Rehabilitation labs, robotics courses and virtual-reality groups need to record how a right hand moves, without cameras that lose sight of the fingers. They need a wearable hand exoskeleton that measures joint angles and sends them by radio to a computer. It only measures; it does not push back on the fingers. Students of different hand sizes share it, put it on without help and wear it through an afternoon of classes. It is used indoors, dry, at 10 to 35 °C, against bare skin.

We sell it from a catalogue to schools and labs. We are a small instrument maker with an assembly bench. Within reach are machine shops, moulders, sheet-metal and printing services, circuit-board assemblers, foam and textile converters, and the usual component distributors.

| Need | Target or limit |
|---|---|
| Yearly volume | 100 |
| Angles measured | 11: bend and sideways swing of five digits, rotation of the thumb |
| Hand length; palm girth | 170 to 200 mm; 180 to 210 mm |
| Digit thickness | 16 to 22 mm |
| Finger movement | full fist to flat hand; 30° sideways each |
| Thumb rotation | 60° |
| Lost motion in a reading | 3° at most |
| Drag at each measured axis | 5 mN m at most |
| Mass | 180 g at most |
| Room taken on the hand, without what reaches to the digits | 95 mm wide, 80 mm long at most |
| Accidental push | 20 N bending one finger back; 20 N on the thumb's root |
| Power; running time | 0.3 W; 4 h |
| Computer link | Bluetooth serial |
| Charging | 5 V, USB Micro-B, plug pushed in with up to 35 N |
| Cost to make | 300 dollars at most, tooling included in the first year |

**Design reasoning**

## What eleven angles ask of a hand

Four fingers each need two measured axes and the thumb needs three. The wearer supplies all the motion, so there is no motor to size. The limit runs the other way: no measured axis may resist with more than 5 mN m.

The heavy cases are accidents. A finger bent back with 20 N loads its linkage against a stop. A thumb root pushed with 20 N along its rotation axis tries to twist the thumb's support off the hand.

## Where the sensors sit

| Layout | Result |
|---|---|
| Glove with bend strips | Light, but each hand size needs its own glove, and sweat stays in it |
| Sensor beside each knuckle | A joint with pin, sensor and two bearings is 13.4 mm thick; there is no such gap between fingers up to 22 mm thick |
| Linkages over the back of the hand | Chosen: the sensors stay off the fingers, and free pivots absorb hand size |

Each digit gets a swivel block that turns sideways on a split pin. A straight bar swings up and down in the block, a bent bar follows, and a strapped cuff holds the digit. Block and straight bar are sensed; the elbow and cuff pivots turn freely. With the thumb's rotation that makes 21 hinges, 11 of them sensed.

The four split pins stand in one row at 17 mm pitch, which sets the base at 68 mm wide. Cuff saddles are 16.6 mm across, so they just pass each other.

The cell is 9 mm thick, and only 3.9 mm is free under the main board. Putting it there would raise the whole base under the fingers. It goes into a box behind the base instead, on the little finger's side, which leaves the thumb's side free for its bracket. Base and box together are 69 mm long.

## One sensed joint, used eleven times

Hollow-shaft potentiometers, 2.1 mm thick, sit directly on the axes. They read absolute angle without homing or gears, and they are cheap.

- The turned pin has a 4 mm shaft with a flat, size for size with the rotor, so the sensor adds no play.
- Journals of 2.96 mm run in 3 mm bores on both sides, so the sensor carries no side load.
- A 5 mm seat is pressed 0.04 mm tight into the link.
- The ends of each link's slot are its stops.

Ten joints share one pin. The thumb's rotation needs a longer one with a 7 mm seat.

## A finger bent back with 20 N

At the upper bend stop the straight bar stands upright against the front edge of the block's roof. The levers below are estimates; the sections are as built.

- **Middle finger's bar at the roof:** 20 N × 21 mm on 3.6 × 5.5 mm gives 23 MPa. The push lies 4.1 mm to one side and adds 7 MPa.
- **Bent bar at the knee:** 20 N × 13.9 mm / (3.6 × 5² / 6) = 18.5 MPa, before the curve is counted.
- **Swivel arm, 9 × 5 mm:** 20 N × 51 mm / 37.5 mm³ = 27 MPa.
- **Swivel hub beside its 5 mm hole:** 1,020 N mm / (5.5 × 5² / 6) = 45 MPa. The fresh press fit adds about 0.8 × 1,700 MPa × 0.04 / 5 = 11 MPa, and 56 MPa is past the nylon's yield. This is the tightest place in the links; the hub must become thicker or wider before release.
- **Split pin in the cover:** 1,020 N mm on bearings 10.9 mm apart gives 94 N. Pin and bore touch over 0.9 mm, so bare ABS would take 35 MPa there and its edge may dent. A brass bush, 5 mm across with 1.2 mm of seat, spreads the push to 16 MPa. It lies against a lip in the cover, which takes the pin's upward thrust.

PA12 printed in powder yields at about 48 MPa and bends before it breaks, so all links are PA12. Filament-printed ABS is weaker between its layers and would snap. It serves for the housings, where sections can be larger.

The bars are 50, 56, 50 and 45 mm long from index to little finger, and 37 mm for the thumb. One block design serves all five digits.

## A thumb root pushed with 20 N

The thumb's rotation axis is skewed 68° from the hand's length. An arm carries the thumb's split axis 31.5 mm away, and the thumb's block turns there.

The push acts 36 mm from the rotation axis: 20 × 36 = 720 N mm. With bearings 12.7 mm apart, each takes 57 N. One bearing is in the arm's lid, so two steel dowels hold that lid and its screws only clamp.

The bracket's tongue is 5.5 mm thick. Two dogs on it meet a solid wedge in the arm and limit rotation to 70°. The foot is 5 mm thick and hangs on three screws.

## Free pivots that do not rattle

Each elbow and cuff turns on a steel bush clamped by an M2 screw into a brass insert. A wave washer presses the eye onto its lug with 3 N. Otherwise the eye would rock before a split sensor began to turn.

## Printing against moulding at 100 a year

There are 18 printed designs. Even at 2,000 dollars a mould, tooling would be 36,000 dollars, or 360 a set in the first year. That alone breaks the cost limit.

| Pieces | Material | Process |
|---|---|---|
| Base tray and cover, hand saddle, rear box and lid | ABS | filament printing; bearings and dowel holes reamed, the cover's bush seats counterbored |
| Thumb bracket, arm, arm lid, root saddle | ABS | filament printing; bores reamed, tongue broached |
| Block lids, cuff saddles | ABS | filament printing; bores reamed or drilled |
| Swivel blocks, straight and bent bars | PA12 | powder printing, dyed; reamed or drilled, hubs broached |
| Drive pins, pivot bushes | stainless steel 303 | turned; flats milled on the pins |
| Bushes for the fingers' split pins | brass | turned |
| Straps; pad | hook-and-loop fabric; foam | cut |
| Boards | FR4 | etched, components placed |

Filament parts are laid so that their layers run along the load where possible: the thumb arm prints on its side, the cuffs on edge. Nylon closes slightly behind a tool, so its reamers and broach are 0.01 mm over size.

## Power, radio and leads

At 0.3 W and 3.7 V the current is 81 mA, so four hours take 324 mAh. A protected 500 mAh cell gives 6.2 h on paper. It is taped under the radio board with 1 mm left to swell. The Bluetooth module's antenna points to the wrist, with no cell beneath it.

A three-wire lead loops from each finger block into a slot in the cover. Five wires go to the thumb arm and branch there. Sensors, connectors, cell, switch, dowels and screws are bought.

## Building and opening it

1. Put a bar in its block, press its pin, add the sensor board and close the lid with one screw.
2. Add bent bar and cuff, then press a split pin into each finger's block; the thumb's goes in with its arm.
3. Press the four brass bushes into the cover from inside. Plug the finger leads into the main board, lay it on the tray's dowels, set the four fingers into it and close the cover.
4. Screw on the hand saddle from below, then build the thumb unit and screw it on in the same way.
5. Slide the box's lid onto the finished radio board, push both into the box, drive the lid's screws and screw the box to the base.
6. Plug in the leads' free ends, fit pad and straps, and calibrate.

A bend sensor's board comes out after one screw and a dab of silicone, which peels off. A punch through the outer bore frees its pin.

## Check against the brief

| Target | Verdict |
|---|---|
| 100 a year | No moulds needed; 34 printed pieces a set make 3,400 a year, and the bench hours are still to be worked out |
| Eleven angles | Met: 11 sensors |
| Hand, girth and digit sizes | To be tested; worked out for 160 to 208 mm hands, 165 to 230 mm girth and digits to 24 mm |
| Fist to flat hand | To be tested; a fist needs about 90° down, the stop is at 98°, but in a large hand's tight fist the bent bar can touch the middle joint (see below) |
| 30° sideways | Met: 40° or more, when neighbouring fingers give way |
| Thumb rotation 60° | Met: 70° |
| Lost motion 3° | Missed sideways in a grasp: the ring finger's cuff pivot is then 5 mm ahead of its split axis, and 0.8 mm of play makes 9°; the little finger's is level with its split axis, so play swamps its reading. The linkage needs a new layout, or buyers must be asked whether these readings count. Open fingers: to be tested; estimated under 2° for sideways readings |
| Drag 5 mN m | To be tested with leads fitted |
| Mass 180 g | To be weighed; estimated 150 g |
| Room on the hand 95 × 80 mm | Met: 82 × 69 mm, without thumb bracket and finger linkages |
| 20 N on a finger | Missed on paper: 56 MPa at the swivel hub, which yields at about 48; to be tested with a stronger hub |
| 20 N on the thumb's root | To be tested |
| 0.3 W, 4 h | To be tested; 6.2 h calculated |
| Bluetooth serial | Module fitted; link to be tested |
| USB Micro-B, 35 N | Socket fitted; push to be tested |
| Indoors, on skin; put on without help | To be tested in wear; not sealed |
| 300 dollars | Not costed; printing, the shared block and pin, and potentiometers serve it |

These weak spots stay open; schools and labs have yet to say whether they can work with them:

- A straight finger lifts only about 15 to 21° above flat before the finger or its bar meets the block.
- Sideways, the bars yield at about 6 N at the cuff.
- Several fingers pushed back together tilt the base on the hand.
- In a large hand's tight fist the bent bar touches the middle joint, unless the cuff is worn nearer to it. For a full fist the bar's knee must be reshaped to clear the joint.
- The thumb's cuff reaches the index and middle fingers' cuffs but not the ring finger's.

design.py (build123d, millimetres) builds the pieces and their assembly, and ends with product, the parts list, where each made piece names the folder of its shop programs. Its other words: bodies: what moves as one, the first standing still; joins: how the copies of a body hold; joints: a tree, each at 0 in the pose drawn; stops: copies that meet at the end of a range; cables: drawn only; order: each copy with the way it comes from, and how far; show: about six seconds of the product at work; stands: false if it is held, hung or bolted down; yearly: how many are made in a year; spec: the ratings, loads, sizes and flows of such a product; drives: what moves each axis; tools: tool points with their payload. Part 1 of 3:

FILE: design.py
"""Classic: a hand exoskeleton that measures eleven angles of the right hand and sends them by radio."""
import math

from build123d import *


# Base: origin in the middle of the row of split axes, on the cover; y toward the fingertips
HEIGHT = 88.7
SPLIT_PITCH = 17
SPLIT_X = [(k - 1.5) * SPLIT_PITCH for k in range(4)]
BASE_W, BASE_FRONT, BASE_REAR, BASE_H, BASE_R = 68, 7, -31, 15.9, 1.2
WALL = 1.3
EDGE = 0.5  # broken edges
DOWELS, DOWEL_D, DOWEL_L, DOWEL_FOOT = [(-30.1, -11.5), (30.1, -11.5)], 2, 10, -15  # ISO 2338 pins line up tray, main board and cover
DOWEL_PRESS, DOWEL_SLIP, DOWEL_BOARD = 1.97, 2.03, 2.05  # their holes in tray, cover and board
DOWEL_WEB = 6  # the dowels take the split pins' thrust between cover and tray: webs tie their bosses to the side walls
NOTCH_X, NOTCH_FRONT = (-26, 11), -19  # leaves the battery and radio plugs free
WIRE_SLOT, SOCKET_Y = (10, 3.8), -7.8
SEAM_Y, SEAM_L, SEAM_W, SEAM_DEPTH = (4.5, -13.5), BASE_W, 0.6, 0.3  # the front seam passes clear of the split pins' bushes
SPLIT_BUSH_D, SPLIT_BUSH_L, SPLIT_BUSH_LEAD = 5, 1.3, 0.1  # brass: a finger's push on the bend stop would dent a bearing of bare ABS
LAMP_AT, LAMP_D, LAMP_H, LAMP_PROUD = (-31.3, -2.5), 3, 5.2, 0.8
FRONT_SCREWS, REAR_SCREWS = [(-17, -9), (17, -9)], [(-30.2, -27.4), (30.2, -27.4)]
TAB_SCREWS = [(17, -24.5), (25, -24.5)]
COVER_RIB, COVER_CORNER = (3, 18), -25  # ribs through the front bosses, and a solid corner in front of the thumb's post
COVER_SIDE = 3.5  # the cover's side walls, from the dowels' webs to the outer split stops
BRACKET_SCREWS, BRACKET_SCREW_L, BRACKET_SINK_D, BRACKET_SINK = [(-21, -22.5), (-8.5, -26.5)], 8, 4.4, 1.7  # M2, into inserts
DOUBLER_RIGHT, DOUBLER_FRONT, DOUBLER_T = 9, -11, 1.1  # the tray's floor is thicker from the bracket's foot to the hand saddle, and round the split pins' bearings
THUMB_SOCKET_AT, THUMB_WINDOW = (-28.6, -19.2), 14  # the window leaves room for a fingernail at each end of the plug
LAMP_LEAD, LAMP_HOLE, LAMP_TAIL = 0.5, 0.9, 1.5  # it stands on the main board
BATTERY_SOCKET_AT, LINK_HEADER_AT = (-13, -23.5), (3, -23.5)

# Thread-forming screws
CASE_SCREW, CASE_PILOT, CASE_CLEAR, CASE_HEAD, CASE_BOSS = 1.7, 1.35, 2, 3.6, 4.2
LID_SCREW, LID_PILOT, LID_CLEAR, LID_HEAD, LID_SINK = 1.4, 1.1, 1.6, 3, 1.2
LONG_SCREW, SHORT_SCREW, LID_SCREW_L = 14, 6, 5
SCREW_SINK, TAB_SINK, TIP_ROOM = 1.5, 1.4, 0.6

# Hand saddle, pad and palm strap
SADDLE_Y, SADDLE_T, CHEEK_T, CHEEK_TOP, CHEEK_REAR = (-18, 6), 3.1, 1.8, -9, -12
SADDLE_L = SADDLE_Y[1] - SADDLE_Y[0]
EAR_X, EAR_INSIDE, EAR_TOP, EAR_BOTTOM, EAR_R = 41, 31.5, -24, -28, 3
EAR_PIN_X, EAR_PIN_Z, EAR_PIN, EAR_HOLE = 36.5, -25.6, 2.5, 2.6  # steel pins take the strap's pull
PAD_W, PAD_T, PAD_R, PAD_HOLE = 48, 3, 4, 4  # the holes let a driver reach the front screws
TAPE_T, TAPE_GAP = 1, 0.1  # hook-and-loop tape
PALM_W, PALM_Y, PALM_BOTTOM, PALM_R = 17, -6, -59, 17
PALM_FOLD, PALM_TAIL = EAR_PIN / 2 + TAPE_GAP, 6  # each end laps back 44, for girths of 165 to 230

# Sensed joint: the pin lies along z, and depths count from the outer cheek's face
CHEEK, GAP, LINK_T = 1.8, 0.3, 3.6
LINK_TOP, SLOT_BOTTOM = -CHEEK - GAP, -CHEEK - 2 * GAP - LINK_T
SENSOR_W, SENSOR_BACK, SENSOR_T, ROTOR_D = 11, 6.5, 2.1, 6  # 12 mm hollow-shaft position sensor: 160 each way from flat toward terminals
SENSOR_PITCH, SENSOR_LEG = 2.5, 1.2
BOARD_TOP, SMALL_BOARD_T, BOARD_T = -9.7, 0.8, 1
SENSOR_PLAY, BOARD_PLAY = 0.3, 0.2  # over the sensor and under its board: a lid clamps neither
SPIGOT, JOINT_T = 0.5, 13.4  # each lid enters its board's pocket, which locates its bearing
BOARD_BACK = BOARD_TOP - SMALL_BOARD_T
LID_FACE = BOARD_BACK - BOARD_PLAY
PARTING = LID_FACE - SPIGOT
PILOT_DEPTH = LID_SINK + LID_SCREW_L + TIP_ROOM - JOINT_T - PARTING  # of a lid's screw, in the housing
PIN_D, PIN_FLAT = 4, 3.53  # size for size with the sensor's bore of 4 with a flat at 3.53: a push fit without backlash
JOURNAL_D, BORE_D, PIN_CLEAR, PIN_SHORT = 2.96, 3, 4.6, 0.3
SEAT_D, PIN_GRIP = 5, 0.04  # the pin's thicker seat is pressed dry into a broached hub; the flat drives
PIN_FLOAT = 0.1  # from the seat's shoulder to the cheek, and as much from the inner shoulder to the lid's lead-in
HUB_R, LEAD_IN, POCKET_PLAY = 4.4, 0.3, 0.2

# Swivel block: origin on the bend axis, x forward, y up
BEND_REACH, BEND_DROP, BLOCK_SIDE = 22.3, 10.5, 8
BLOCK_R, BLOCK_TOP, BLOCK_REAR, BLOCK_STEP = 6.5, 19.5, -6, 7.6
BLOCK_FRONT, BLOCK_BROW = 4.2, 9.6  # the front leans back from the brow, so that a lifted finger's bar passes the closed roof
SWIVEL_T, SWIVEL_HUB_R = 5, 5.25  # arm and hub carry a finger's push on the bend stop into the split pin
SWIVEL_SHIFT, SWIVEL_TAPER = 0.75, 8  # the hub lies off its pin, clear of the lamp; from it the arm's inner flank leans in by so many degrees
SWIVEL_BOTTOM = LINK_TOP - SWIVEL_T
GUSSET_X, GUSSET_TOE, GUSSET_R = -11.3, (-5.4, -3.6), 2  # the arm's root spreads down to the foot
BLOCK_SOCKET_AT, BLOCK_SCREW_AT = (-2.5, 12.4), (3.2, 11.6)
BEND_BOARD_TOP, BEND_BOARD_FRONT = 16.9, 1.1

# Bars and their free pivots
STRAIGHT_W, BAR_W, BAR_EDGE, BAR_OFFSET = 4.6, 5, 0.5, -4.3
STRAIGHT_ROOT_W, KNEE_R = 6, 3  # a straight bar's lower flank deepens toward the block, and a bent bar's knee is rounded inside
ROOT_TAPER = 25  # degrees: a straight bar passes in front of its axis, and its lower flank runs into the hub
BAR_L = {"Straight bar": 50, "Long straight bar": 56, "Short straight bar": 45, "Thumb straight bar": 37}
FINGER_BENT, THUMB_BENT = (32, 21, 67), (27, 15, 87)  # first leg, second leg, angle of the knee
BARREL_D, LUG_BOTTOM, EYE_L, FLOAT = 6, -6.7, 4.8, 0.2
BENT_BOTTOM = LUG_BOTTOM - EYE_L
BUSH_D, BUSH_BORE, BUSH_PILOT, BUSH_HEAD, BUSH_HOLE = 3.47, 3.5, 1, 2.2, 2.2
# A wave washer under the bush's head holds each greased eye flat on its lug, up to 9 N mm: turning a split sensor takes 4, so no eye floats or rocks.
# The pins' play (0.8 at the cuff) and the bars' give (8 to 1 N) leave a split reading under 2 degrees of backlash
WASHER_BORE, WASHER_D, WASHER_T, WASHER_H, WASHER_FREE, WASHER_PUSH = 3.6, 5.9, 0.1, 0.5, 0.85, 3  # fitted and free height, N
BUSH_SEAT, BUSH_NECK = LUG_BOTTOM + BUSH_PILOT, BENT_BOTTOM - WASHER_H
BUSH_SINK_D, BUSH_SINK = 4.2, 1.6  # for the screw's head
INSERT_D, INSERT_L, PIVOT_SCREW, PIVOT_SCREW_L = 3, 3, 2, 10

# Cuffs: origin on the pivot, x along the digit
CUFF_DROP, CUFF_R, CUFF_SHELL, CUFF_KEEPER, CUFF_W, CUFF_ARC = 14, 7.6, 1.2, 1.1, 9.5, 120
CUFF_ACROSS = SPLIT_PITCH - 0.4  # in a fist the saddles pass each other, and only the soft straps touch
CUFF_KEEPERS, CUFF_RIBS, CUFF_RIB_R = (40, 56), (49, 131), 0.6  # angles round the digit: the strap shows between the narrow keeper and the lug
CUFF_STRAP_W, CUFF_STRAP_R = 7, CUFF_R + CUFF_SHELL + TAPE_GAP
STRAP_LAP, STRAP_TAIL, STRAP_TWIST = 145, 4, 60  # the lap lies under the digit and lets out to 24 across

# Thumb: the arm's origin is on the rotation axis (y), with x up the arm and z outward
THUMB_AT, THUMB_SKEW, THUMB_RISE = (-40.7, -45.6, -26), 68, 14
ARM_L, ARM_W, ARM_TOP, ARM_DRUM_R, ARM_DRUM_X = 31.5, 15.4, 11, 8.5, -33
ARM_PAD_X, ARM_PAD_H = (-9, 7), 0.8  # the swelling over the rotation sensor
ARM_LID_END, ARM_SOCKET_X, JUMPER_X = -12.3, (-21.2, -16.6), -13.6
TURN_SOCKET_AT, TURN_SOCKET_ROOM, JUMPER_ROOM_X = (0.5, 9.9), 6.4, -8.8
ARM_SCREWS, ARM_SINK, ARM_BOSS_R = [(-37, 5), (-21.2, -5.4)], 0.8, 1.6  # each boss that stands in a pocket passes a notch in the board
TURN_SCREWS = [(0, -8.3), (-4.6, 10.1)]
ARM_TIE_AT = (-14.5, 2.8)  # a corner post ties the arm's side wall to the rotation sensor's housing, where the two lids meet
TURN_DOWELS, TURN_DOWEL_L = [(-3.7, -7.5), (3.7, -7.5)], 6  # ISO 2338 pins carry the 57 N on the arm lid's bearing
ROOT_AT, ROOT_SKEW, ROOT_R, ROOT_W, ROOT_HALF = (-34.5, -3, -8.9), 40, 13, 10, 7.5  # seat and strap lie square to the thumb, in line with its cuff
POST_ANGLE, POST_X, POST_Y, POST_T, POST_W = 60, (13, 31), -5.5, 9, 9
FLANGE_T, FLANGE_OUT, POST_RIBS, NECK_X = 2, 1.5, (20, 24), 8.2
TONGUE_W, TONGUE_T, TONGUE_R, LONG_SEAT_D = 10, 5.5, 6.1, 7  # 20 N on the root of the thumb tilts the pin with 720 N mm: 26 MPa at the eye's edges
FORK_FACE = -0.2  # the inside of the fork's outer cheek, as a depth of the joint
TONGUE_TOP = FORK_FACE - GAP
STOP_R, STOP_ANGLE = 10.5, 38  # two dogs on the tongue meet the flanks of a solid wedge in the arm, 8 from the axis on average
DOG_TIP, DOG_ROOT, DOG_ROUND = 16, 70, 0.8  # degrees from a dog's face to its back; its tip is rounded
HEEL_X, HEEL_BACK = (-34, -19), -40
FOOT_RIGHT, FOOT_FRONT, FOOT_T, FOOT_GUSSET = -4.5, -18.5, 5, 7

# Rear box
BOX_X, BOX_Y, BOX_Z, BOX_WALL = (-1, 39), (-62, -31.2), (-19, 2.2), 1.4
TAB_LEFT, TAB_FRONT = 12, -20
BOX_SEAM_X, BOX_SEAM_Y, BOX_SEAM_DEPTH = 28.4, -59.7, 0.2  # fine seams across its roof, and along the rear edge
BOX_FOOT_FRONT = -23
TAB_SEAT = TAB_SCREWS[0][1] - CASE_BOSS / 2  # behind this the tab stands clear of the cover, so that tab and foot spring onto the base
BOX_LID_T, BOX_LIP = 2.4, 1.3
RADIO_TOP, RAIL_W, LEDGE_X, LEDGE_W = -6.1, 1, -4.5, 19.5
RADIO_HEADER_AT = (-2.6, -45.5)
BOX_BOSS, BOX_SCREW_INSET = 3.2, 2.8
BOX_SCREWS = [(BOX_Y[0] + BOX_SCREW_INSET, BOX_Z[1] - BOX_SCREW_INSET), (BOX_Y[1] - BOX_SCREW_INSET, BOX_Z[1] - BOX_SCREW_INSET),
              (BOX_Y[0] + BOX_SCREW_INSET, BOX_Z[0] + BOX_SCREW_INSET)]  # the USB plug pushes the radio board against the lid, between the two rear screws
OUTLET_AT, CELL_SOCKET_AT, USB_AT, SWITCH_AT = (11, -37.4), (10.8, -56.8), (34.7, -38.3), (35.7, -48.3)
MODULE_AT, MODULE_W, MODULE_Y, MODULE_H = (23.2, -44.4), 13.4, (-15.8, 10), 2.4  # RN42 Bluetooth module, antenna toward the wrist
MODULE_BOARD_T, ANTENNA_L = 0.8, 5.3  # no copper, cell or rail lies under or over the antenna
CHARGE_LAMP_AT, CHARGE_WINDOW_D = (35.8, -55.6), 2
LEAD_NOTCH_W, LEAD_NOTCH_Z = 2.2, (-4.8, -2.4)
USB_WINDOW = (8.4, 3.6)  # the USB Micro-B socket ends 1 inside the wall, where a plug has 1.3 to spare
CELL_L, CELL_W, CELL_T, CELL_TAPE = 32, 20, 9, 0.5  # it hangs under the radio board, with 1 to swell
CELL_AT, CELL_TAPE_SIZE = (21, -43.2), (20, 14)
SWITCH_TRAVEL = 2

# Connectors and wires
ZH_PITCH, ZH_SIDE_H, ZH_TOP_H, ZH_MOUTH, ZH_DEPTH, ZH_HEAD, ZH_PLUG_T = 1.5, 3.7, 4.5, 4, 3.5, 1.5, 3  # JST ZH
ZH_BACK, ZH_TAIL = 2, 1.5  # behind a side socket's origin; pins are clipped so far under a board
XH_PITCH, XH_H, XH_DEPTH, XH_HEAD = 2.5, 7, 5, 1.5  # JST XH
HEADER_PITCH, HEADER_PIN, HEADER_HOLE, HEADER_BAR = 2.54, 0.64, 1, 2.5  # 0.1 inch header strip
LINK_POLES, LINK_KEY, RADIO_POLES, RADIO_KEY = 5, 3, 7, 2  # at each key a post is left out and the plug's way is blind
LINK_PLUG_H, RADIO_PLUG_H, BOOT_H, BOOT_LEAN = 12, 7, 5, (3.5, -1)
SLEEVES = [((4, -1, 15), (12, -17, 26)), ((3, -1, 14), (5, -8, 20.5))]  # heat-shrink over the wires, from the link plug
SLEEVE_D, HEADER_POST, LINK_TAIL, RADIO_TAIL = 3, 5, 3, 9
PLUG_GRIP = 0.03  # a plug's interference in its socket
WIRE_D, FINE_D = 1, 0.6

# Angles as worn, and from stop to stop
DIGITS = ["index", "middle", "ring", "little", "thumb"]
BARS = ["Straight bar", "Long straight bar", "Straight bar", "Short straight bar", "Thumb straight bar"]
SPLIT, BEND = [38, 9, -3, -24, 36], [51, 47, 47, 54, 56]
ELBOW, CUFF, TURN = [-109, -95, -95, -111, -113], [120, 105, 102, 100, 130], 68
SPLIT_RANGE = [(-8, 42), (-18, 22), (-22, 18), (-32, 8), (5, 120)]  # past 90 the thumb comes across the palm
# Hands of 160 to 208 take bend down to -90, elbow -138 to -11 and cuff 141 to -13. A straight finger that is lifted 17 to 21 lies against its block's foot;
# its bar meets the block's roof at a lift of 21 (the middle finger's at 29, the little one's at 15), where the links are rated for 20 N at the cuff
BEND_RANGE, CUFF_RANGE, TURN_RANGE = (-98, 90), (-25, 205), (30, 100)  # a link's whole flank meets the end of its slot
ELBOW_RANGE = [(-145, 159), (-141, 176), (-142, 161), (-143, 147), (-137, 136)]  # an elbow is a free pivot: it turns until cuff or bent bar lies on block or straight bar

UP, DOWN, LEFT, BEHIND = (0, 0, 1), (0, 0, -1), (-1, 0, 0), (0, -1, 0)
LOW = (Align.CENTER, Align.CENTER, Align.MIN)
HIGH = (Align.CENTER, Align.CENTER, Align.MAX)


def level(z):
    return Plane.XY.offset(z)


def polar(radius, angle):
    return Vector(radius, 0).rotate(Axis.Z, angle)


def span(xs, ys, radius=0):
    """A rectangle between two x and two y."""
    with BuildSketch() as sketch:
        with Locations((sum(xs) / 2, sum(ys) / 2)):
            Rectangle(abs(xs[1] - xs[0]), abs(ys[1] - ys[0]))
        if radius:
            fillet(sketch.vertices(), radius)
    return sketch.sketch


def wedge(inner, outer, first, last):
    """A part of a ring, between two angles."""
    with BuildSketch() as sketch:
        with BuildLine():
            inside = CenterArc((0, 0), inner, first, last - first)
            outside = CenterArc((0, 0), outer, first, last - first)
            Line(inside @ 0, outside @ 0)
            Line(inside @ 1, outside @ 1)
        make_face()
    return sketch.sketch


def swing(width, hub, first, last, offset=0, reach=22):
    """The slot in which a link swings: its two flanks are the stops."""
    low, high = offset - width / 2, offset + width / 2
    rim = [polar(1.6 * reach, first + k * (last - first) / 3) for k in (1, 2)]
    corners = [Vector(0, low).rotate(Axis.Z, first), Vector(reach, low).rotate(Axis.Z, first), *rim, Vector(reach, high).rotate(Axis.Z, last), Vector(0, high).rotate(Axis.Z, last)]
    with BuildSketch() as sketch:
        Polygon(*corners, align=None)
        Circle(hub + GAP)
    return sketch.sketch


def swivel_slot(first, last, reach=22):
    """The slot in which a swivel arm swings, between two of its headings."""
    outer, inner = SWIVEL_HUB_R + SWIVEL_SHIFT, SWIVEL_HUB_R - polar(SWIVEL_SHIFT, SWIVEL_TAPER).X
    return swing(outer + inner, outer, first, last - SWIVEL_TAPER, (inner - outer) / 2, reach)


def d_shape(diameter, play=0):
    """A section of a drive pin, whose one flat looks toward +y."""
    with BuildSketch() as sketch:
        Circle((diameter + play) / 2)
        with Locations((0, PIN_FLAT - PIN_D / 2 + play / 2)):
            Rectangle(2 * diameter, diameter, align=(Align.CENTER, Align.MIN), mode=Mode.SUBTRACT)
    return sketch.sketch


def sensor_outline(back, play=0):
    with BuildSketch() as sketch:
        Circle(SENSOR_W / 2 + play)
        Rectangle(SENSOR_W + 2 * play, back + play, align=(Align.CENTER, Align.MIN))
    return sketch.sketch


def funnel(diameter):
    """The lead-in of a hole: its mouth is at the origin, and the hole runs down."""
    with BuildPart() as lead:
        Cone(diameter / 2 - LEAD_IN, diameter / 2 + LEAD_IN, 2 * LEAD_IN, align=HIGH)
    return lead.part


def pin_seat(thickness, diameter=SEAT_D):
    """The hole in a hub for a drive pin, from z = 0 down; the pin enters from below."""
    with BuildPart() as seat:
        extrude(d_shape(diameter, -PIN_GRIP), -thickness)
        loft([level(-thickness) * d_shape(diameter, 2 * LEAD_IN - PIN_GRIP), level(LEAD_IN - thickness) * d_shape(diameter, -PIN_GRIP)])
    return seat.part


# ---------------------------------------------------------------- Places

HAND = Pos(0, 0, HEIGHT)
THUMB_MOUNT = Pos(*THUMB_AT) * Rot(0, 0, THUMB_SKEW) * Rot(THUMB_RISE, 0, 0)
POST = THUMB_MOUNT * Rot(0, -POST_ANGLE, 0)
ARM = HAND * THUMB_MOUNT * Rot(0, -TURN, 0)
TURN_JOINT = Plane((0, ARM_W / 2 - JOINT_T, 0), x_dir=(0, 0, 1), z_dir=(0, -1, 0)).location  # in the arm
SPLIT_JOINT = Pos(-ARM_L, 0, JOINT_T / 2) * Rot(0, 0, -90)  # in the arm
BEND_JOINT = Plane((BLOCK_SIDE, BEND_REACH, -BEND_DROP), x_dir=(0, 1, 0), z_dir=(1, 0, 0)).location  # from the split axis
SWIVEL_FLAT = Rot(0, 0, 180)  # a split pin's flat looks backward, which keeps all five wipers on their tracks
SWIVEL_HUB = BEND_JOINT.inverse() * Pos(0, 0, LINK_TOP) * SWIVEL_FLAT  # in the block
ROOT_RING = Pos(*ROOT_AT) * Rot(0, 0, ROOT_SKEW) * Pos(0, 0, -ROOT_R)  # in the arm
BASE_SENSORS = [Pos(x, 0, 0) * Rot(0, 0, -90 if x < 0 else 90) for x in SPLIT_X]
INSERT_TOP = BOARD_TOP - BOARD_T - EDGE  # in the tray, clear of the main board


def bent_end(sizes):
    first, second, knee = sizes
    return Vector(first, 0) + polar(second, -knee)


BENTS = [FINGER_BENT] * 4 + [THUMB_BENT]
PIVOTS = [HAND * Pos(x, 0, 0) for x in SPLIT_X] + [ARM * Pos(-ARM_L, 0, JOINT_T / 2)]
SWIVELS = [place * Rot(0, 0, angle) for place, angle in zip(PIVOTS, SPLIT)]
BLOCKS = [place * BEND_JOINT for place in SWIVELS]
STRAIGHTS = [place * Rot(0, 0, angle) for place, angle in zip(BLOCKS, BEND)]
ELBOWS = [place * Pos(BAR_L[bar], BAR_OFFSET) * Rot(0, 0, angle) for place, bar, angle in zip(STRAIGHTS, BARS, ELBOW)]
CUFFS = [place * Pos(bent_end(sizes)) * Rot(0, 0, angle - sizes[2]) for place, sizes, angle in zip(ELBOWS, BENTS, CUFF)]


# ---------------------------------------------------------------- Base

def base_outline(inset=0):
    return span((inset - BASE_W / 2, BASE_W / 2 - inset), (BASE_REAR + inset, BASE_FRONT - inset), BASE_R)


def swivel_slots():
    """Where the four swivel arms swing, through the front of cover and tray."""
    with BuildPart() as slots:
        for x, (first, last) in zip(SPLIT_X, SPLIT_RANGE):
            extrude(Pos(x, 0, -CHEEK) * swivel_slot(90 + first, 90 + last, reach=12), -SWIVEL_T - 2 * GAP)
    return slots.part


def make_base_tray():
    floor, seat = WALL - BASE_H, BOARD_TOP - BOARD_T
    with BuildPart() as tray:
        extrude(level(-BASE_H) * base_outline(), BASE_H + SLOT_BOTTOM)
        chamfer(tray.faces().sort_by(Axis.Z)[0].edges(), EDGE)
        extrude(level(floor) * base_outline(WALL), BASE_H, mode=Mode.SUBTRACT)
        add(swivel_slots(), mode=Mode.SUBTRACT)
        with BuildSketch(level(floor)):
            add(base_outline(WALL))
            add(span((DOUBLER_RIGHT, BASE_W / 2), (BASE_REAR, DOUBLER_FRONT)), mode=Mode.SUBTRACT)
            with Locations((THUMB_SOCKET_AT[0] - 1, THUMB_SOCKET_AT[1])):  # room for the thumb's socket
                Rectangle(2 * (ZH_BACK + 2), 7 * ZH_PITCH + 2 * GAP, mode=Mode.SUBTRACT)
        extrude(amount=DOUBLER_T)
        with BuildSketch(level(floor)):  # the main board lies on these bosses
            with Locations(*[(x, 0) for x in SPLIT_X]):
                Circle(BARREL_D / 2)
            with Locations(*FRONT_SCREWS, *REAR_SCREWS):
                Circle(CASE_BOSS / 2 + EDGE)
            with Locations(*DOWELS):
                Circle(CASE_BOSS / 2)
            add([span((x - math.copysign(CASE_BOSS / 2, x), math.copysign(BASE_W / 2 - WALL, x)), (y, y + DOWEL_WEB)) for x, y in DOWELS])
        extrude(amount=seat - floor)
        with Locations(*[(x, y, INSERT_TOP) for x, y in BRACKET_SCREWS]):  # the bracket's screws pull these inserts onto a shoulder
            Cylinder(INSERT_D, INSERT_TOP - floor, align=HIGH)
            Cylinder(INSERT_D / 2, INSERT_L, align=HIGH, mode=Mode.SUBTRACT)
            Cylinder(BUSH_HOLE / 2, BASE_H, align=HIGH, mode=Mode.SUBTRACT)
        with Locations(*[(x, y, seat) for x, y in DOWELS]):
            Cylinder(DOWEL_PRESS / 2, BASE_H, align=HIGH, mode=Mode.SUBTRACT)
            add(funnel(DOWEL_PRESS), mode=Mode.SUBTRACT)
        with Locations(*[(x, 0, seat) for x in SPLIT_X]):  # lower bearings of the split pins
            Cylinder(BORE_D / 2, BASE_H, align=HIGH, mode=Mode.SUBTRACT)
            add(funnel(BORE_D), mode=Mode.SUBTRACT)
        with Locations(*[(x, y, seat) for x, y in FRONT_SCREWS + REAR_SCREWS]):
            Cylinder(CASE_CLEAR / 2, BASE_H, align=HIGH, mode=Mode.SUBTRACT)
        with BuildSketch(Plane.YZ.offset(-BASE_W / 2)) as window:  # for the thumb's plug
            with Locations((THUMB_SOCKET_AT[1], seat - ZH_SIDE_H / 2)):
                Rectangle(THUMB_WINDOW, ZH_SIDE_H)
            chamfer(window.vertices(), ZH_HEAD)
        extrude(amount=WALL, mode=Mode.SUBTRACT)
    return tray.part


def make_base_cover():
    with BuildPart() as cover:
        extrude(base_outline(), SLOT_BOTTOM)
        chamfer(cover.faces().sort_by(Axis.Z)[-1].edges(), EDGE)
        with BuildSketch(level(-CHEEK)):
            add(base_outline(WALL))
            add(span((-BASE_W / 2, NOTCH_X[0]), (BASE_REAR, COVER_CORNER)), mode=Mode.SUBTRACT)
            add(span((-BASE_W / 2, BASE_W / 2), (0, BASE_FRONT)), mode=Mode.SUBTRACT)  # the split stops are solid back to the pins
            with Locations(*FRONT_SCREWS):
                Rectangle(*COVER_RIB, mode=Mode.SUBTRACT)
            with Locations(*[(math.copysign(BASE_W / 2, x), y - DOWEL_WEB) for x, y in DOWELS]):
                Rectangle(2 * COVER_SIDE, BASE_W, align=(Align.CENTER, Align.MIN), mode=Mode.SUBTRACT)
        extrude(amount=SLOT_BOTTOM, mode=Mode.SUBTRACT)
        with Locations(*[Location((x, y, BOARD_TOP), (180, 0, 0)) for x, y in DOWELS]):
            Cylinder(CASE_BOSS / 2, -BOARD_TOP - CHEEK, align=HIGH)
            Box(CASE_BOSS, DOWEL_WEB, -BOARD_TOP - CHEEK, align=(Align.CENTER, Align.MIN, Align.MAX))
            Cylinder(DOWEL_SLIP / 2, -BOARD_TOP - CHEEK - EDGE, align=HIGH, mode=Mode.SUBTRACT)
            add(funnel(DOWEL_SLIP), mode=Mode.SUBTRACT)
        with Locations(*[(x, y, -CHEEK) for x, y in FRONT_SCREWS + REAR_SCREWS]):  # these bosses clamp the main board
            Cylinder(CASE_BOSS / 2, -BOARD_TOP - CHEEK, align=HIGH)
            Cylinder(CASE_PILOT / 2, -BOARD_TOP, align=HIGH, mode=Mode.SUBTRACT)
        with Locations(*TAB_SCREWS):
            Cylinder(CASE_BOSS / 2, -SLOT_BOTTOM, align=HIGH)
            Cylinder(CASE_PILOT / 2, -SLOT_BOTTOM, align=HIGH, mode=Mode.SUBTRACT)
        add(swivel_slots(), mode=Mode.SUBTRACT)
        with BuildSketch():
            add(span(NOTCH_X, (BASE_REAR - 2, NOTCH_FRONT), 1))
            with Locations(*[(x, 0) for x in SPLIT_X]):  # over the split pins' bushes, for a punch
                Circle(BORE_D / 2)
            with Locations(*[(x, SOCKET_Y) for x in SPLIT_X]):
                RectangleRounded(*WIRE_SLOT, EDGE)
            with Locations(LAMP_AT):
                Circle(LAMP_D / 2 + FLOAT)
        extrude(amount=SLOT_BOTTOM, mode=Mode.SUBTRACT)
        with Locations(*[Location((x, 0, -CHEEK), (180, 0, 0)) for x in SPLIT_X]):  # seats of the bushes: the lip above takes the pins' thrust
            Cylinder((SPLIT_BUSH_D - PIN_GRIP) / 2, SPLIT_BUSH_L, align=HIGH, mode=Mode.SUBTRACT)
        with Locations(*[(0, y) for y in SEAM_Y]):
            Box(SEAM_L, SEAM_W, SEAM_DEPTH, align=HIGH, mode=Mode.SUBTRACT)
    return cover.part


def make_split_bush():
    """Upper bearing of a finger's split pin: the pin enters at the origin."""
    with BuildPart() as bush:
        Cylinder(SPLIT_BUSH_D / 2, SPLIT_BUSH_L, align=HIGH)
        chamfer(bush.faces().sort_by(Axis.Z)[0].edges(), SPLIT_BUSH_LEAD)
        Cylinder(BORE_D / 2, SPLIT_BUSH_L, align=HIGH, mode=Mode.SUBTRACT)
        add(funnel(BORE_D), mode=Mode.SUBTRACT)
    return bush.part


def make_hand_saddle():
    side, under, room = BASE_W / 2 + POCKET_PLAY, -BASE_H - SADDLE_T, PALM_FOLD + TAPE_T + GAP
    with BuildPart() as saddle:
        with BuildSketch(Plane.XZ.offset(-SADDLE_Y[1])):  # arches over the back of the hand
            with BuildLine():
                Polyline((PAD_W / 2, under), (0, under), (0, -BASE_H), (side, -BASE_H), (side, CHEEK_TOP), (side + CHEEK_T, CHEEK_TOP - 1),
                         (side + CHEEK_T, under), (EAR_X, EAR_TOP), (EAR_X, EAR_BOTTOM), (EAR_INSIDE, EAR_BOTTOM), (EAR_INSIDE, under - (EAR_INSIDE - PAD_W / 2)))
                TangentArc((PAD_W / 2, under), (EAR_INSIDE, under - (EAR_INSIDE - PAD_W / 2)), tangent=(1, 0))
            make_face()
            mirror(about=Plane.YZ)
        extrude(amount=SADDLE_L)
        extrude(level(EAR_BOTTOM) * span((-EAR_X, EAR_X), SADDLE_Y, EAR_R), -EAR_BOTTOM, mode=Mode.INTERSECT)
        extrude(level(-BASE_H) * span((-EAR_X, EAR_X), (SADDLE_Y[0], CHEEK_REAR)), BASE_H, mode=Mode.SUBTRACT)
        with BuildSketch(Plane.XZ.offset(-PALM_Y)):  # the strap comes up inside each ear and folds over its pin
            with Locations((EAR_PIN_X + room, EAR_PIN_Z - room)):
                RectangleRounded(4 * room, 4 * room, room)
            mirror(about=Plane.YZ)
        extrude(amount=PALM_W / 2 + GAP, both=True, mode=Mode.SUBTRACT)
        with BuildSketch(Plane.XZ.offset(-SADDLE_Y[1])):
            with Locations((-EAR_PIN_X, EAR_PIN_Z), (EAR_PIN_X, EAR_PIN_Z)):
                Circle(EAR_HOLE / 2)
        extrude(amount=SADDLE_L, mode=Mode.SUBTRACT)
        with Locations(*[(x, y, under) for x, y in FRONT_SCREWS]):
            Cylinder(CASE_CLEAR / 2, SADDLE_T, align=LOW, mode=Mode.SUBTRACT)
            Cylinder(CASE_HEAD / 2, SCREW_SINK, align=LOW, mode=Mode.SUBTRACT)
    return saddle.part


def make_hand_pad():
    with BuildPart() as pad:
        with BuildSketch():
            add(span((-PAD_W / 2, PAD_W / 2), SADDLE_Y, PAD_R))
            with Locations(*FRONT_SCREWS):
                Circle(PAD_HOLE / 2, mode=Mode.SUBTRACT)
        extrude(amount=PAD_T)
    return pad.part


# ---------------------------------------------------------------- Straps
# A strap is (width, middle, ahead, behind): a flat middle on z = 0, and from each of its ends steps of (inner radius, angle, flat).

def ring_strap(width, radius):
    """A loop whose outer end steps out by one layer and laps over the inner one."""
    flat, outer, knee = 1.5 * TAPE_T, radius + TAPE_T + TAPE_GAP, radius / 2
    ramp = math.sqrt((outer - knee) ** 2 + flat ** 2 - (radius - knee) ** 2)
    turn = math.degrees(math.atan(ramp / (radius - knee)) + math.atan(flat / (outer - knee)))
    return width, flat, [(radius, 360 - turn, ramp), (knee, turn, flat), (outer, STRAP_LAP, STRAP_TAIL)], []


def palm_strap():
    """A U under the palm; each end folds over its pin and lies back on the U."""
    inside, rise = EAR_PIN_X - PALM_FOLD - TAPE_T, EAR_PIN_Z - PALM_BOTTOM - TAPE_T - PALM_R
    lean, bow, drop = 35, 2, 1.5 * TAPE_T
    step = polar(2 * bow + TAPE_T, lean)
    back = (2 * PALM_FOLD - TAPE_GAP - (step.length - step.X)) / math.sin(math.radians(lean))
    flat = rise - drop - step.Y - polar(back, lean).X
    steps = [(PALM_R, 90, rise), (PALM_FOLD, -180, drop), (bow, -lean, back), (bow, lean, flat), (PALM_R + TAPE_T + TAPE_GAP, -90, PALM_TAIL)]
    return PALM_W, 2 * (inside - PALM_R), steps, steps


def strap_half(steps, start):
    """The section of a strap from x = start onward."""
    at, heading = Vector(start, TAPE_T / 2), 0
    with BuildSketch() as half:
        for radius, angle, flat in steps:
            way = math.copysign(90, angle)
            centre = at + polar(radius + TAPE_T / 2, heading + way)
            with Locations(centre):
                add(wedge(radius, radius + TAPE_T, *sorted((heading - way, heading - way + angle))))
            heading += angle
            at = centre + polar(radius + TAPE_T / 2, heading - way)
            with Locations(Pos(at) * Rot(0, 0, heading)):
                Rectangle(flat, TAPE_T, align=(Align.MIN, Align.CENTER))
            at += polar(flat, heading)
    return half.sketch


def strap(width, middle, ahead, behind):
    with BuildPart() as tape:
        with BuildSketch(Plane.XZ):
            Rectangle(middle, TAPE_T, align=(Align.CENTER, Align.MIN))
            add(strap_half(ahead, middle / 2))
            if behind:
                add(strap_half(behind, middle / 2).mirror(Plane.YZ))
        extrude(amount=width / 2, both=True)
    return tape.part


def in_ring(radius):
    """Brings the middle of a ring strap's loop to the origin."""
    return Rot(0, STRAP_TWIST, 0) * Pos(-0.75 * TAPE_T, 0, -radius - TAPE_T)


CUFF_STRAP, ROOT_STRAP, PALM_STRAP = ring_strap(CUFF_STRAP_W, CUFF_STRAP_R), ring_strap(CUFF_STRAP_W, ROOT_R + TAPE_GAP), palm_strap()


def make_cuff_strap():
    return strap(*CUFF_STRAP)


def make_root_strap():
    return strap(*ROOT_STRAP)


def make_palm_strap():
    return strap(*PALM_STRAP)


# ---------------------------------------------------------------- Sensed joints

# Along a drive pin: inner end, inner shoulder, both ends of its seat, outer end; and the seat's diameter
DRIVE_PIN = PIN_SHORT - JOINT_T, LID_FACE, SWIVEL_BOTTOM, -CHEEK - PIN_FLOAT, -PIN_SHORT, SEAT_D
LONG_DRIVE_PIN = PIN_SHORT - JOINT_T, LID_FACE, TONGUE_TOP - TONGUE_T, FORK_FACE - PIN_FLOAT, ARM_W - JOINT_T - PIN_SHORT, LONG_SEAT_D


def drive_pin(start, bottom, step, top, end, seat):
    with BuildPart() as pin:
        with BuildSketch(Plane.XZ) as profile:
            add([span((0, JOURNAL_D / 2), (start, end)), span((0, PIN_D / 2), (bottom, step)), span((0, seat / 2), (step, top))])
            leads = [(JOURNAL_D / 2, start), (PIN_D / 2, bottom), (seat / 2, top), (JOURNAL_D / 2, end)]
            chamfer([profile.vertices().sort_by_distance(corner)[0] for corner in leads], LEAD_IN)
        revolve(axis=Axis.Z)
        with Locations((0, PIN_FLAT - PIN_D / 2, start)):
            Box(seat, seat, end - start, align=(Align.CENTER, Align.MIN, Align.MIN), mode=Mode.SUBTRACT)
    return pin.part


def make_drive_pin():
    return drive_pin(*DRIVE_PIN)


def make_long_drive_pin():
    return drive_pin(*LONG_DRIVE_PIN)


def sensor_room(board, cheek=-CHEEK, seat=SEAT_D):
    """What a housing leaves free for pin, sensor and board; the board lies on the ledge round the sensor."""
    with BuildPart() as room:
        extrude(level(PARTING) * board, BOARD_TOP - PARTING)
        extrude(level(PARTING) * sensor_outline(SENSOR_BACK + SENSOR_LEG, POCKET_PLAY), BOARD_TOP - PARTING + SENSOR_T + SENSOR_PLAY)
        with Locations((0, 0, cheek)):
            Cylinder(seat / 2 + GAP, cheek - PARTING, align=HIGH)
            Cylinder(BORE_D / 2, 3 * CHEEK, align=LOW)
        with Locations(Location((0, 0, cheek), (180, 0, 0))):
            add(funnel(BORE_D))
    return room.part


def lid_bearing(end=-JOINT_T):
    """The bore in a lid, for the pin's inner journal."""
    with BuildPart() as bore:
        with Locations((0, 0, LID_FACE)):
            Cylinder(BORE_D / 2, LID_FACE - end, align=HIGH)
            add(funnel(BORE_D))
    return bore.part


def lid_screw_hole(sink=LID_SINK, room=TIP_ROOM):
    """Counterbore and clearance in the lid, pilot in the housing."""
    with BuildPart() as hole:
        with Locations((0, 0, -JOINT_T)):
            Cylinder(LID_HEAD / 2, sink, align=LOW)
            Cylinder(LID_CLEAR / 2, JOINT_T + PARTING, align=LOW)
            Cylinder(LID_PILOT / 2, LID_SINK + LID_SCREW_L + room, align=LOW)
    return hole.part


def block_body():
    """Swivel block and lid as one."""
    with BuildPart() as body:
        with BuildSketch():
            Circle(BLOCK_R)
            Polygon((BLOCK_R, 0), (BLOCK_R, BLOCK_BROW), (BLOCK_FRONT, BLOCK_TOP), (BLOCK_REAR, BLOCK_TOP),
                    (BLOCK_REAR, BLOCK_STEP + 1), (-BLOCK_R, BLOCK_STEP), (-BLOCK_R, 0), align=None)
        extrude(amount=-JOINT_T)
        chamfer(body.faces().sort_by(Axis.Y)[-1].edges(), EDGE)
        with Locations(BLOCK_SCREW_AT):
            add(lid_screw_hole(), mode=Mode.SUBTRACT)
    return body.part


def bend_board_outline(play=0):
    with BuildSketch() as outline:
        add(sensor_outline(SENSOR_BACK + SENSOR_LEG + 1, play))
        add(span((BLOCK_REAR - play, BEND_BOARD_FRONT + play), (BLOCK_STEP - play, BEND_BOARD_TOP + play), EDGE))
    return outline.sketch


def swivel_arm():
    """The arm that reaches from a block into the base, with its spreading root."""
    foot, top, rear = BEND_DROP + SWIVEL_BOTTOM, BEND_DROP + LINK_TOP, -2 * BEND_REACH
    hub = Vector(-BEND_REACH, SWIVEL_SHIFT - BLOCK_SIDE)
    inner, outer = hub + polar(SWIVEL_HUB_R, SWIVEL_TAPER - 90), hub + polar(SWIVEL_HUB_R, 90)
    waist = inner + Vector(1, math.tan(math.radians(SWIVEL_TAPER))) * (GUSSET_X - inner.X)
    with BuildPart() as arm:
        with BuildSketch() as side:
            Polygon((rear, foot), (GUSSET_X, foot), GUSSET_TOE, (GUSSET_TOE[0], top), (rear, top), align=None)
            fillet(side.vertices().sort_by_distance((GUSSET_X, foot))[0], GUSSET_R)
        extrude(amount=-JOINT_T)
        with BuildSketch(Plane.XZ):
            with Locations(hub):
                Circle(SWIVEL_HUB_R)
            Polygon(inner, waist, (0, waist.Y), (0, outer.Y), outer, align=None)
        extrude(amount=BLOCK_TOP, both=True, mode=Mode.INTERSECT)
        with Locations(SWIVEL_HUB):
            add(pin_seat(SWIVEL_T), mode=Mode.SUBTRACT)
    return arm.part


def make_swivel_block():
    flanks = -HUB_R, BAR_OFFSET + STRAIGHT_W / 2  # of the bar, where it leaves its hub
    with BuildPart() as block:
        add(block_body())
        split(bisect_by=level(PARTING), keep=Keep.TOP)
        add(swivel_arm())
        slot = swing(flanks[1] - flanks[0], HUB_R, BEND_RANGE[0] - ROOT_TAPER, BEND_RANGE[1], sum(flanks) / 2)
        extrude(level(-CHEEK) * slot, SLOT_BOTTOM + CHEEK, mode=Mode.SUBTRACT)
        add(sensor_room(bend_board_outline(POCKET_PLAY)), mode=Mode.SUBTRACT)
        roof = BLOCK_SOCKET_AT[1] + 2.5 * ZH_PITCH + POCKET_PLAY  # room for the socket, open to the rear over the arm, and for its legs
        for xs, floor, height in (((-BLOCK_R, BLOCK_SOCKET_AT[0] + ZH_BACK + POCKET_PLAY), BEND_DROP + LINK_TOP, ZH_SIDE_H),
                                  ((-SENSOR_W / 2 - POCKET_PLAY, BEND_BOARD_FRONT + POCKET_PLAY), BLOCK_STEP, SENSOR_T)):
            extrude(level(PARTING) * span(xs, (floor, roof)), BOARD_TOP - PARTING + height + SENSOR_PLAY, mode=Mode.SUBTRACT)
    return block.part


def make_block_lid():
    with BuildPart() as lid:
        add(block_body())
        split(bisect_by=level(PARTING), keep=Keep.BOTTOM)
        extrude(level(PARTING) * bend_board_outline(), SPIGOT)
        add(lid_bearing(), mode=Mode.SUBTRACT)
    return lid.part


# ---------------------------------------------------------------- Bars and cuffs

def pivot_seat():
    """Seat of bush and insert in a lug."""
    with BuildPart() as seat:
        with Locations(Location((0, 0, LUG_BOTTOM), (180, 0, 0))):
            Cylinder(BUSH_BORE / 2, BUSH_PILOT, align=HIGH)
            Cylinder(INSERT_D / 2, BUSH_PILOT + INSERT_L, align=HIGH)
            Cylinder(BUSH_HOLE / 2, LINK_TOP - LUG_BOTTOM, align=HIGH)
            add(funnel(BUSH_BORE))
    return seat.part


def bar_section(width):
    """Across a straight bar: x its width, down from the upper flank, and y its thickness."""
    with BuildSketch() as section:
        Rectangle(width, LINK_T, align=(Align.MAX, Align.CENTER))
        chamfer(section.vertices(), BAR_EDGE)
    return section.sketch


def straight_bar(length):
    heel = polar(HUB_R, -90 - ROOT_TAPER).X  # where the tapered flank touches the hub
    with BuildPart() as hub:  # its broken edges lead it into the block's slot
        Cylinder(HUB_R, LINK_T, align=HIGH)
        chamfer(hub.edges().filter_by(GeomType.CIRCLE), BAR_EDGE)
    with BuildPart() as bar:
        with Locations((length, BAR_OFFSET, LINK_TOP)):
            Cylinder(BARREL_D / 2, LINK_TOP - LUG_BOTTOM, align=HIGH)
        chamfer(bar.faces().sort_by(Axis.Z)[-1].edges(), BAR_EDGE)
        across = Plane((0, BAR_OFFSET + STRAIGHT_W / 2, LINK_TOP - LINK_T / 2), x_dir=(0, 1, 0), z_dir=(1, 0, 0))
        loft([across.offset(heel) * bar_section(STRAIGHT_ROOT_W), across.offset(length) * bar_section(STRAIGHT_W)], ruled=True)
        with BuildSketch(level(LINK_TOP)):
            with Locations(Rot(0, 0, -ROOT_TAPER) * Pos(0, -HUB_R)):
                Rectangle(2 * length, STRAIGHT_ROOT_W, align=(Align.CENTER, Align.MAX))
        extrude(amount=-LINK_T, mode=Mode.SUBTRACT)
        with Locations((0, 0, LINK_TOP)):
            add(hub.part)
            add(pin_seat(LINK_T), mode=Mode.SUBTRACT)
        with Locations((length, BAR_OFFSET)):
            add(pivot_seat(), mode=Mode.SUBTRACT)
    return bar.part


def make_straight_bar():
    return straight_bar(BAR_L["Straight bar"])


def make_long_straight_bar():
    return straight_bar(BAR_L["Long straight bar"])


def make_short_straight_bar():
    return straight_bar(BAR_L["Short straight bar"])


def make_thumb_straight_bar():
    return straight_bar(BAR_L["Thumb straight bar"])


def bent_bar(sizes):
    knee, end, across = Vector(sizes[0], 0), bent_end(sizes), polar(BAR_W / 2, 90 - sizes[2])
    mitre = Vector(math.tan(math.radians(sizes[2] / 2)), 1) * BAR_W / 2
    with BuildPart() as bar:
        with BuildSketch(level(BENT_BOTTOM)) as legs:
            Polygon((0, -BAR_W / 2), knee - mitre, end - across, end + across, knee + mitre, (0, BAR_W / 2), align=None)
            fillet(legs.vertices().sort_by_distance(knee - mitre)[0], KNEE_R)
        extrude(amount=LINK_T)
        chamfer(bar.faces().filter_by(Plane.XY).edges(), BAR_EDGE)
        with BuildSketch(level(BENT_BOTTOM)):
            with Locations((0, 0), end):
                Circle(BARREL_D / 2)
        extrude(amount=EYE_L)
        with Locations(*[Location((x, y, BENT_BOTTOM), (180, 0, 0)) for x, y in ((0, 0), (end.X, end.Y))]):
            Cylinder(BUSH_BORE / 2, EYE_L, align=HIGH, mode=Mode.SUBTRACT)
            add(funnel(BUSH_BORE), mode=Mode.SUBTRACT)
    return bar.part


def make_bent_bar():
    return bent_bar(FINGER_BENT)


def make_thumb_bent_bar():
    return bent_bar(THUMB_BENT)

def make_pivot_bush():
    end = BUSH_NECK - BUSH_HEAD
    with BuildPart() as bush:
        with Locations((0, 0, end)):
            Cylinder(BARREL_D / 2, BUSH_HEAD, align=LOW)
            Cylinder(BUSH_D / 2, BUSH_SEAT - end, align=LOW)
        fillet(bush.faces().sort_by(Axis.Z)[0].edges(), BAR_EDGE)
        chamfer(bush.faces().sort_by(Axis.Z)[-1].edges(), FLOAT)
        with Locations((0, 0, end)):
            Cylinder(BUSH_HOLE / 2, BUSH_SEAT - end, align=LOW, mode=Mode.SUBTRACT)
            Cylinder(BUSH_SINK_D / 2, BUSH_SINK, align=LOW, mode=Mode.SUBTRACT)
    return bush.part


CUFF_RING = Plane((0, -CUFF_DROP, -BLOCK_SIDE), x_dir=(0, 0, -1), z_dir=(1, 0, 0))  # across the digit, y toward the pivot


def make_cuff_saddle():
    tunnel = CUFF_R + CUFF_SHELL, CUFF_R + CUFF_SHELL + TAPE_T + GAP
    outer = tunnel[1] + CUFF_KEEPER
    with BuildPart() as saddle:
        with BuildSketch(CUFF_RING) as arch:
            add(wedge(CUFF_R, outer, 90 - CUFF_ARC / 2, 90 + CUFF_ARC / 2))
            Rectangle(CUFF_ACROSS, 2 * CUFF_DROP, mode=Mode.INTERSECT)
            fillet(arch.vertices(), EDGE)
            with Locations(*[polar(outer - CUFF_RIB_R / 4, angle) for angle in CUFF_RIBS]):  # a rib across each keeper
                Circle(CUFF_RIB_R)
        extrude(amount=CUFF_W / 2, both=True)
        with BuildSketch(CUFF_RING):
            add([wedge(tunnel[0], outer + GAP, *angles) for angles in ((0, CUFF_KEEPERS[0]), (CUFF_KEEPERS[1], 90), (180 - CUFF_KEEPERS[0], 180))])
            add(span((0, -BLOCK_SIDE - LUG_BOTTOM), (tunnel[0], outer + GAP)))
        extrude(amount=CUFF_STRAP_W / 2 + FLOAT, both=True, mode=Mode.SUBTRACT)
        with BuildSketch(level(LINK_TOP)):  # the lug
            Circle(BARREL_D / 2)
            Polygon((-BARREL_D / 2, 0), (-BARREL_D / 2 - 1, CUFF_R - CUFF_DROP), (BARREL_D / 2 + 1, CUFF_R - CUFF_DROP), (BARREL_D / 2, 0), align=None)
        extrude(amount=LUG_BOTTOM - LINK_TOP)
        extrude(CUFF_RING * wedge(*tunnel, 0, 180), CUFF_STRAP_W / 2 + FLOAT, both=True, mode=Mode.SUBTRACT)  # the strap runs under the lug and both keepers
        notch = Vector(0, -BAR_W / 2 / math.cos(math.radians(CUFF_RANGE[0])))
        with BuildSketch(level(LUG_BOTTOM)):  # at each end of its swing the bent bar lies on one of the saddle's rims
            Polygon(notch, notch + polar(CUFF_W, 180 - CUFF_RANGE[1]), (0, CUFF_W), notch + polar(CUFF_W, 180 - CUFF_RANGE[0]), align=None)
            Circle(BARREL_D / 2 + GAP)
        extrude(amount=-EYE_L - WASHER_H, mode=Mode.SUBTRACT)
        add(pivot_seat(), mode=Mode.SUBTRACT)
    return saddle.part


# ---------------------------------------------------------------- Thumb

TONGUE_FACE = POST * TURN_JOINT * Pos(0, 0, TONGUE_TOP)


def tongue():
    """Neck, eye and the two dogs, from z = 0 down; the neck runs toward -y."""
    with BuildPart() as blade:
        with BuildSketch():
            for end, side in zip(TURN_RANGE, (-1, 1)):
                face = 90 + side * STOP_ANGLE + end - POST_ANGLE
                corners = [(0, 0), polar(STOP_R, face), polar(STOP_R, face + side * DOG_TIP), polar(TONGUE_R, face + side * DOG_ROOT)]
                Polygon(*corners[::side], align=None)
        extrude(amount=-TONGUE_T)
        fillet([edge for tip in blade.faces().filter_by(lambda face: math.hypot(face.center().X, face.center().Y) > STOP_R - EDGE) for edge in tip.edges()], DOG_ROUND)
        with BuildSketch():
            Circle(TONGUE_R)
            Polygon((-TONGUE_R, 0), (-TONGUE_W / 2, -NECK_X), (TONGUE_W / 2, -NECK_X), (TONGUE_R, 0), align=None)
            Rectangle(TONGUE_W, POST_X[0] + FLANGE_T, align=(Align.CENTER, Align.MAX))
        extrude(amount=-TONGUE_T)
        add(pin_seat(TONGUE_T, LONG_SEAT_D), mode=Mode.SUBTRACT)
    return blade.part


def make_thumb_bracket():
    post, sole = Plane(POST), -BASE_H - FOOT_T
    flank = ARM_W / 2 - JOINT_T - TONGUE_TOP
    across = Plane(POST * Pos(0, POST_Y, 0) * Rot(0, 90, 0))
    with BuildPart() as bracket:
        with BuildSketch(across.offset(POST_X[0])):
            RectangleRounded(POST_T, POST_W, 1)
        extrude(amount=POST_X[1] - POST_X[0])
        with BuildSketch(across.offset(POST_X[0]), across.offset(POST_X[1] - FLANGE_T)):
            RectangleRounded(POST_T + 2 * FLANGE_OUT, POST_W + 2 * FLANGE_OUT, 1)
        extrude(amount=FLANGE_T)
        with BuildSketch(*[across.offset(x) for x in POST_RIBS]):
            RectangleRounded(POST_T + FLANGE_OUT, POST_W + FLANGE_OUT, 1)
        extrude(amount=FLANGE_T / 2)
        with Locations(TONGUE_FACE):
            add(tongue())
        with BuildSketch(post):  # the neck tapers from the post into the tongue
            Polygon((NECK_X, flank), (POST_X[0], POST_Y - POST_W / 2), (POST_X[0], flank), align=None)
        extrude(amount=TONGUE_W / 2, both=True)
        with BuildSketch(Plane.YZ.offset(HEEL_X[0])):  # the heel lies against the back of the tray
            Polygon((BASE_REAR, sole), (BASE_REAR, SLOT_BOTTOM), (HEEL_BACK, SLOT_BOTTOM), (HEEL_BACK, SLOT_BOTTOM - FOOT_T), (BASE_REAR - FOOT_GUSSET, sole), align=None)
        extrude(amount=HEEL_X[1] - HEEL_X[0])
        with BuildSketch(level(sole)):  # the foot lies under it on three screws
            Polygon((HEEL_X[0], FOOT_FRONT), (HEEL_X[0], BASE_REAR), (HEEL_X[1], BASE_REAR), (HEEL_X[1], BASE_REAR - FOOT_GUSSET), (HEEL_X[1] + FOOT_GUSSET, BASE_REAR),
                    (FOOT_RIGHT, BASE_REAR), (FOOT_RIGHT, FOOT_FRONT), align=None)
        extrude(amount=FOOT_T)
        chamfer(bracket.faces().sort_by(Axis.Z).filter_by(Plane.XY)[0].edges(), EDGE)
        extrude(level(-BASE_H) * span((-BASE_W / 2, 0), (BASE_REAR, 0)), 2 * BASE_H, mode=Mode.SUBTRACT)
        with Locations((*REAR_SCREWS[0], sole)):
            Cylinder(CASE_CLEAR / 2, FOOT_T, align=LOW, mode=Mode.SUBTRACT)
            Cylinder(CASE_HEAD / 2, FOOT_T - SADDLE_T + SCREW_SINK, align=LOW, mode=Mode.SUBTRACT)
        with Locations(*[(x, y, sole) for x, y in BRACKET_SCREWS]):
            Cylinder(CASE_CLEAR / 2 + FLOAT, FOOT_T, align=LOW, mode=Mode.SUBTRACT)
            Cylinder(BRACKET_SINK_D / 2, BRACKET_SINK, align=LOW, mode=Mode.SUBTRACT)
    return bracket.part


ARM_SIDE, ARM_FLOOR = ARM_W / 2 - JOINT_T - PARTING, JOINT_T / 2 + PARTING  # the arm's two partings


def arm_body():
    """Thumb arm and both its lids as one."""
    fork = ARM_W / 2 - JOINT_T - TONGUE_TOP + TONGUE_T + GAP
    with BuildPart() as body:
        with BuildSketch(level(-JOINT_T / 2)):
            Polygon((ARM_DRUM_X, -ARM_W / 2), (BLOCK_R, -ARM_W / 2), (BLOCK_R, fork), (ARM_TOP, fork), (ARM_TOP, ARM_W / 2), (ARM_DRUM_X, ARM_W / 2), align=None)
            with Locations((ARM_DRUM_X, 0)):
                Circle(ARM_DRUM_R)
        extrude(amount=JOINT_T)
        ends = body.edges().filter_by(Axis.Y).filter_by(lambda e: e.center().X > 0)
        chamfer(ends, 3)
        chamfer(body.faces().sort_by(Axis.Z)[-1].edges().filter_by(lambda e: e.center().X < 0), BAR_EDGE)
        with BuildSketch(level(JOINT_T / 2)):
            add(span(ARM_PAD_X, (fork + EDGE, ARM_SIDE), 2))
        extrude(amount=ARM_PAD_H)
        chamfer(body.faces().sort_by(Axis.Z)[-1].edges(), BAR_EDGE)
        with Locations(*[(x, y, JOINT_T / 2) for x, y in ARM_SCREWS]):
            add(lid_screw_hole(ARM_SINK), mode=Mode.SUBTRACT)
        with Locations(*[TURN_JOINT * Pos(*at) for at in TURN_SCREWS]):
            add(lid_screw_hole(room=2 * TIP_ROOM), mode=Mode.SUBTRACT)
    return body.part


def root_lid_zone(play=0):
    with BuildPart() as zone:
        extrude(level(ARM_FLOOR) * span((-2 * ARM_L, ARM_LID_END - play), (-ARM_W, ARM_W)), -JOINT_T)
    return zone.part


def side_lid_zone(play=0):
    with BuildPart() as zone:
        extrude(level(-JOINT_T) * span((ARM_LID_END - play, 2 * ARM_TOP), (ARM_SIDE, ARM_W)), 2 * JOINT_T)
    return zone.part


def thumb_board_outline(play=0):
    with BuildSketch() as outline:
        add(sensor_outline(ARM_L + ARM_LID_END - POCKET_PLAY, play))
        with Locations((-ARM_SCREWS[1][1], ARM_L + ARM_SCREWS[1][0])):
            Circle(ARM_BOSS_R + POCKET_PLAY - play, mode=Mode.SUBTRACT)
        room = POCKET_PLAY - play
        add(span((-SENSOR_W, room - ARM_TIE_AT[1]), (ARM_L + ARM_TIE_AT[0] - room, ARM_L), 1 + room), mode=Mode.SUBTRACT)
    return outline.sketch


def turn_board_outline(play=0):
    (x, y), room = TURN_SCREWS[1], ARM_BOSS_R + POCKET_PLAY - play
    with BuildSketch() as outline:
        add(sensor_outline(-ARM_LID_END - POCKET_PLAY, play))
        add(span((-SENSOR_W, x + room), (y - room, ARM_L), room), mode=Mode.SUBTRACT)
    return outline.sketch


def make_thumb_arm():
    roof, ledge = JOINT_T / 2 - CHEEK, JOINT_T / 2 + BOARD_TOP
    with BuildPart() as arm:
        add(arm_body())
        add(root_lid_zone(), mode=Mode.SUBTRACT)
        add(side_lid_zone(POCKET_PLAY), mode=Mode.SUBTRACT)  # the arm lid's end stands clear: its dowels place it
        with Locations(TURN_JOINT):
            add(sensor_room(turn_board_outline(POCKET_PLAY), FORK_FACE, LONG_SEAT_D), mode=Mode.SUBTRACT)
        with Locations(*[TURN_JOINT * Pos(x, y, PARTING) * Rot(180, 0, 0) for x, y in TURN_DOWELS]):
            Cylinder(DOWEL_PRESS / 2, TURN_DOWEL_L, align=HIGH, mode=Mode.SUBTRACT)
            add(funnel(DOWEL_PRESS), mode=Mode.SUBTRACT)
        with Locations(SPLIT_JOINT):
            add(sensor_room(thumb_board_outline(POCKET_PLAY)), mode=Mode.SUBTRACT)
        with BuildSketch(Plane(TURN_JOINT).offset(FORK_FACE)):  # the tongue's slot leaves the wedge that stops its dogs
            Circle(TONGUE_R + GAP)
            add(wedge(TONGUE_R, 2 * STOP_R, 90 + STOP_ANGLE, 450 - STOP_ANGLE))
        extrude(amount=-TONGUE_T - 2 * GAP, mode=Mode.SUBTRACT)
        swivel = swivel_slot(180 + SPLIT_RANGE[4][0], 180 + SPLIT_RANGE[4][1])
        with BuildSketch(Plane(SPLIT_JOINT).offset(-CHEEK)):
            add([swivel, span((-2 * ARM_DRUM_R, EDGE - ARM_W / 2), (0, SWIVEL_HUB_R + SWIVEL_SHIFT))])  # the second breaks the stop's outer edge
        extrude(amount=-SWIVEL_T - 2 * GAP, mode=Mode.SUBTRACT)
        with BuildSketch(level(ledge)):  # for the thumb board's sockets
            add(span((SENSOR_BACK + SENSOR_LEG - ARM_L, ARM_LID_END), (-SENSOR_W / 2 + EDGE, SENSOR_W / 2 - EDGE)))
            with Locations(ARM_SCREWS[1]):
                Circle(ARM_BOSS_R, mode=Mode.SUBTRACT)
            add(span((ARM_TIE_AT[0], 0), (ARM_TIE_AT[1], ARM_W), 1), mode=Mode.SUBTRACT)
        extrude(amount=roof - ledge, mode=Mode.SUBTRACT)
        with BuildSketch(level(TURN_SOCKET_AT[0])):
            add(span((ARM_LID_END, -SENSOR_BACK - SENSOR_LEG - POCKET_PLAY), (-ZH_HEAD - 1, ARM_SIDE)))  # for the turn board's socket and plug
            add(span((ARM_LID_END, JUMPER_ROOM_X), (-SENSOR_W / 2 + EDGE, 0)))  # for that plug's lead and its slack
        extrude(amount=TURN_SOCKET_ROOM / 2, both=True, mode=Mode.SUBTRACT)
        with BuildSketch(level(JOINT_T / 2)):  # the leads come out through these, which pass their plugs
            for x, poles in zip(ARM_SOCKET_X, (3, 5)):
                with Locations((x, 0)):
                    Rectangle(ZH_PLUG_T + FLOAT + EDGE, (poles + 1) * ZH_PITCH + 2 * EDGE)
        extrude(amount=-CHEEK, mode=Mode.SUBTRACT)
    return arm.part


def make_arm_lid():
    with BuildPart() as lid:
        add(arm_body())
        add(side_lid_zone(), mode=Mode.INTERSECT)
        extrude(TURN_JOINT * level(PARTING).location * turn_board_outline(), SPIGOT)
        with Locations(TURN_JOINT):
            add(lid_bearing(), mode=Mode.SUBTRACT)
        with Locations(*[TURN_JOINT * Pos(x, y, PARTING) for x, y in TURN_DOWELS]):
            Cylinder(DOWEL_SLIP / 2, JOINT_T + PARTING, align=HIGH, mode=Mode.SUBTRACT)
            add(funnel(DOWEL_SLIP), mode=Mode.SUBTRACT)
        with Locations(TURN_JOINT * Pos(*TURN_SOCKET_AT, LID_FACE)):  # clears the socket's pins
            Box(4 * ZH_PITCH, 2 * ZH_PITCH, ZH_TAIL, align=HIGH, mode=Mode.SUBTRACT)
    return lid.part
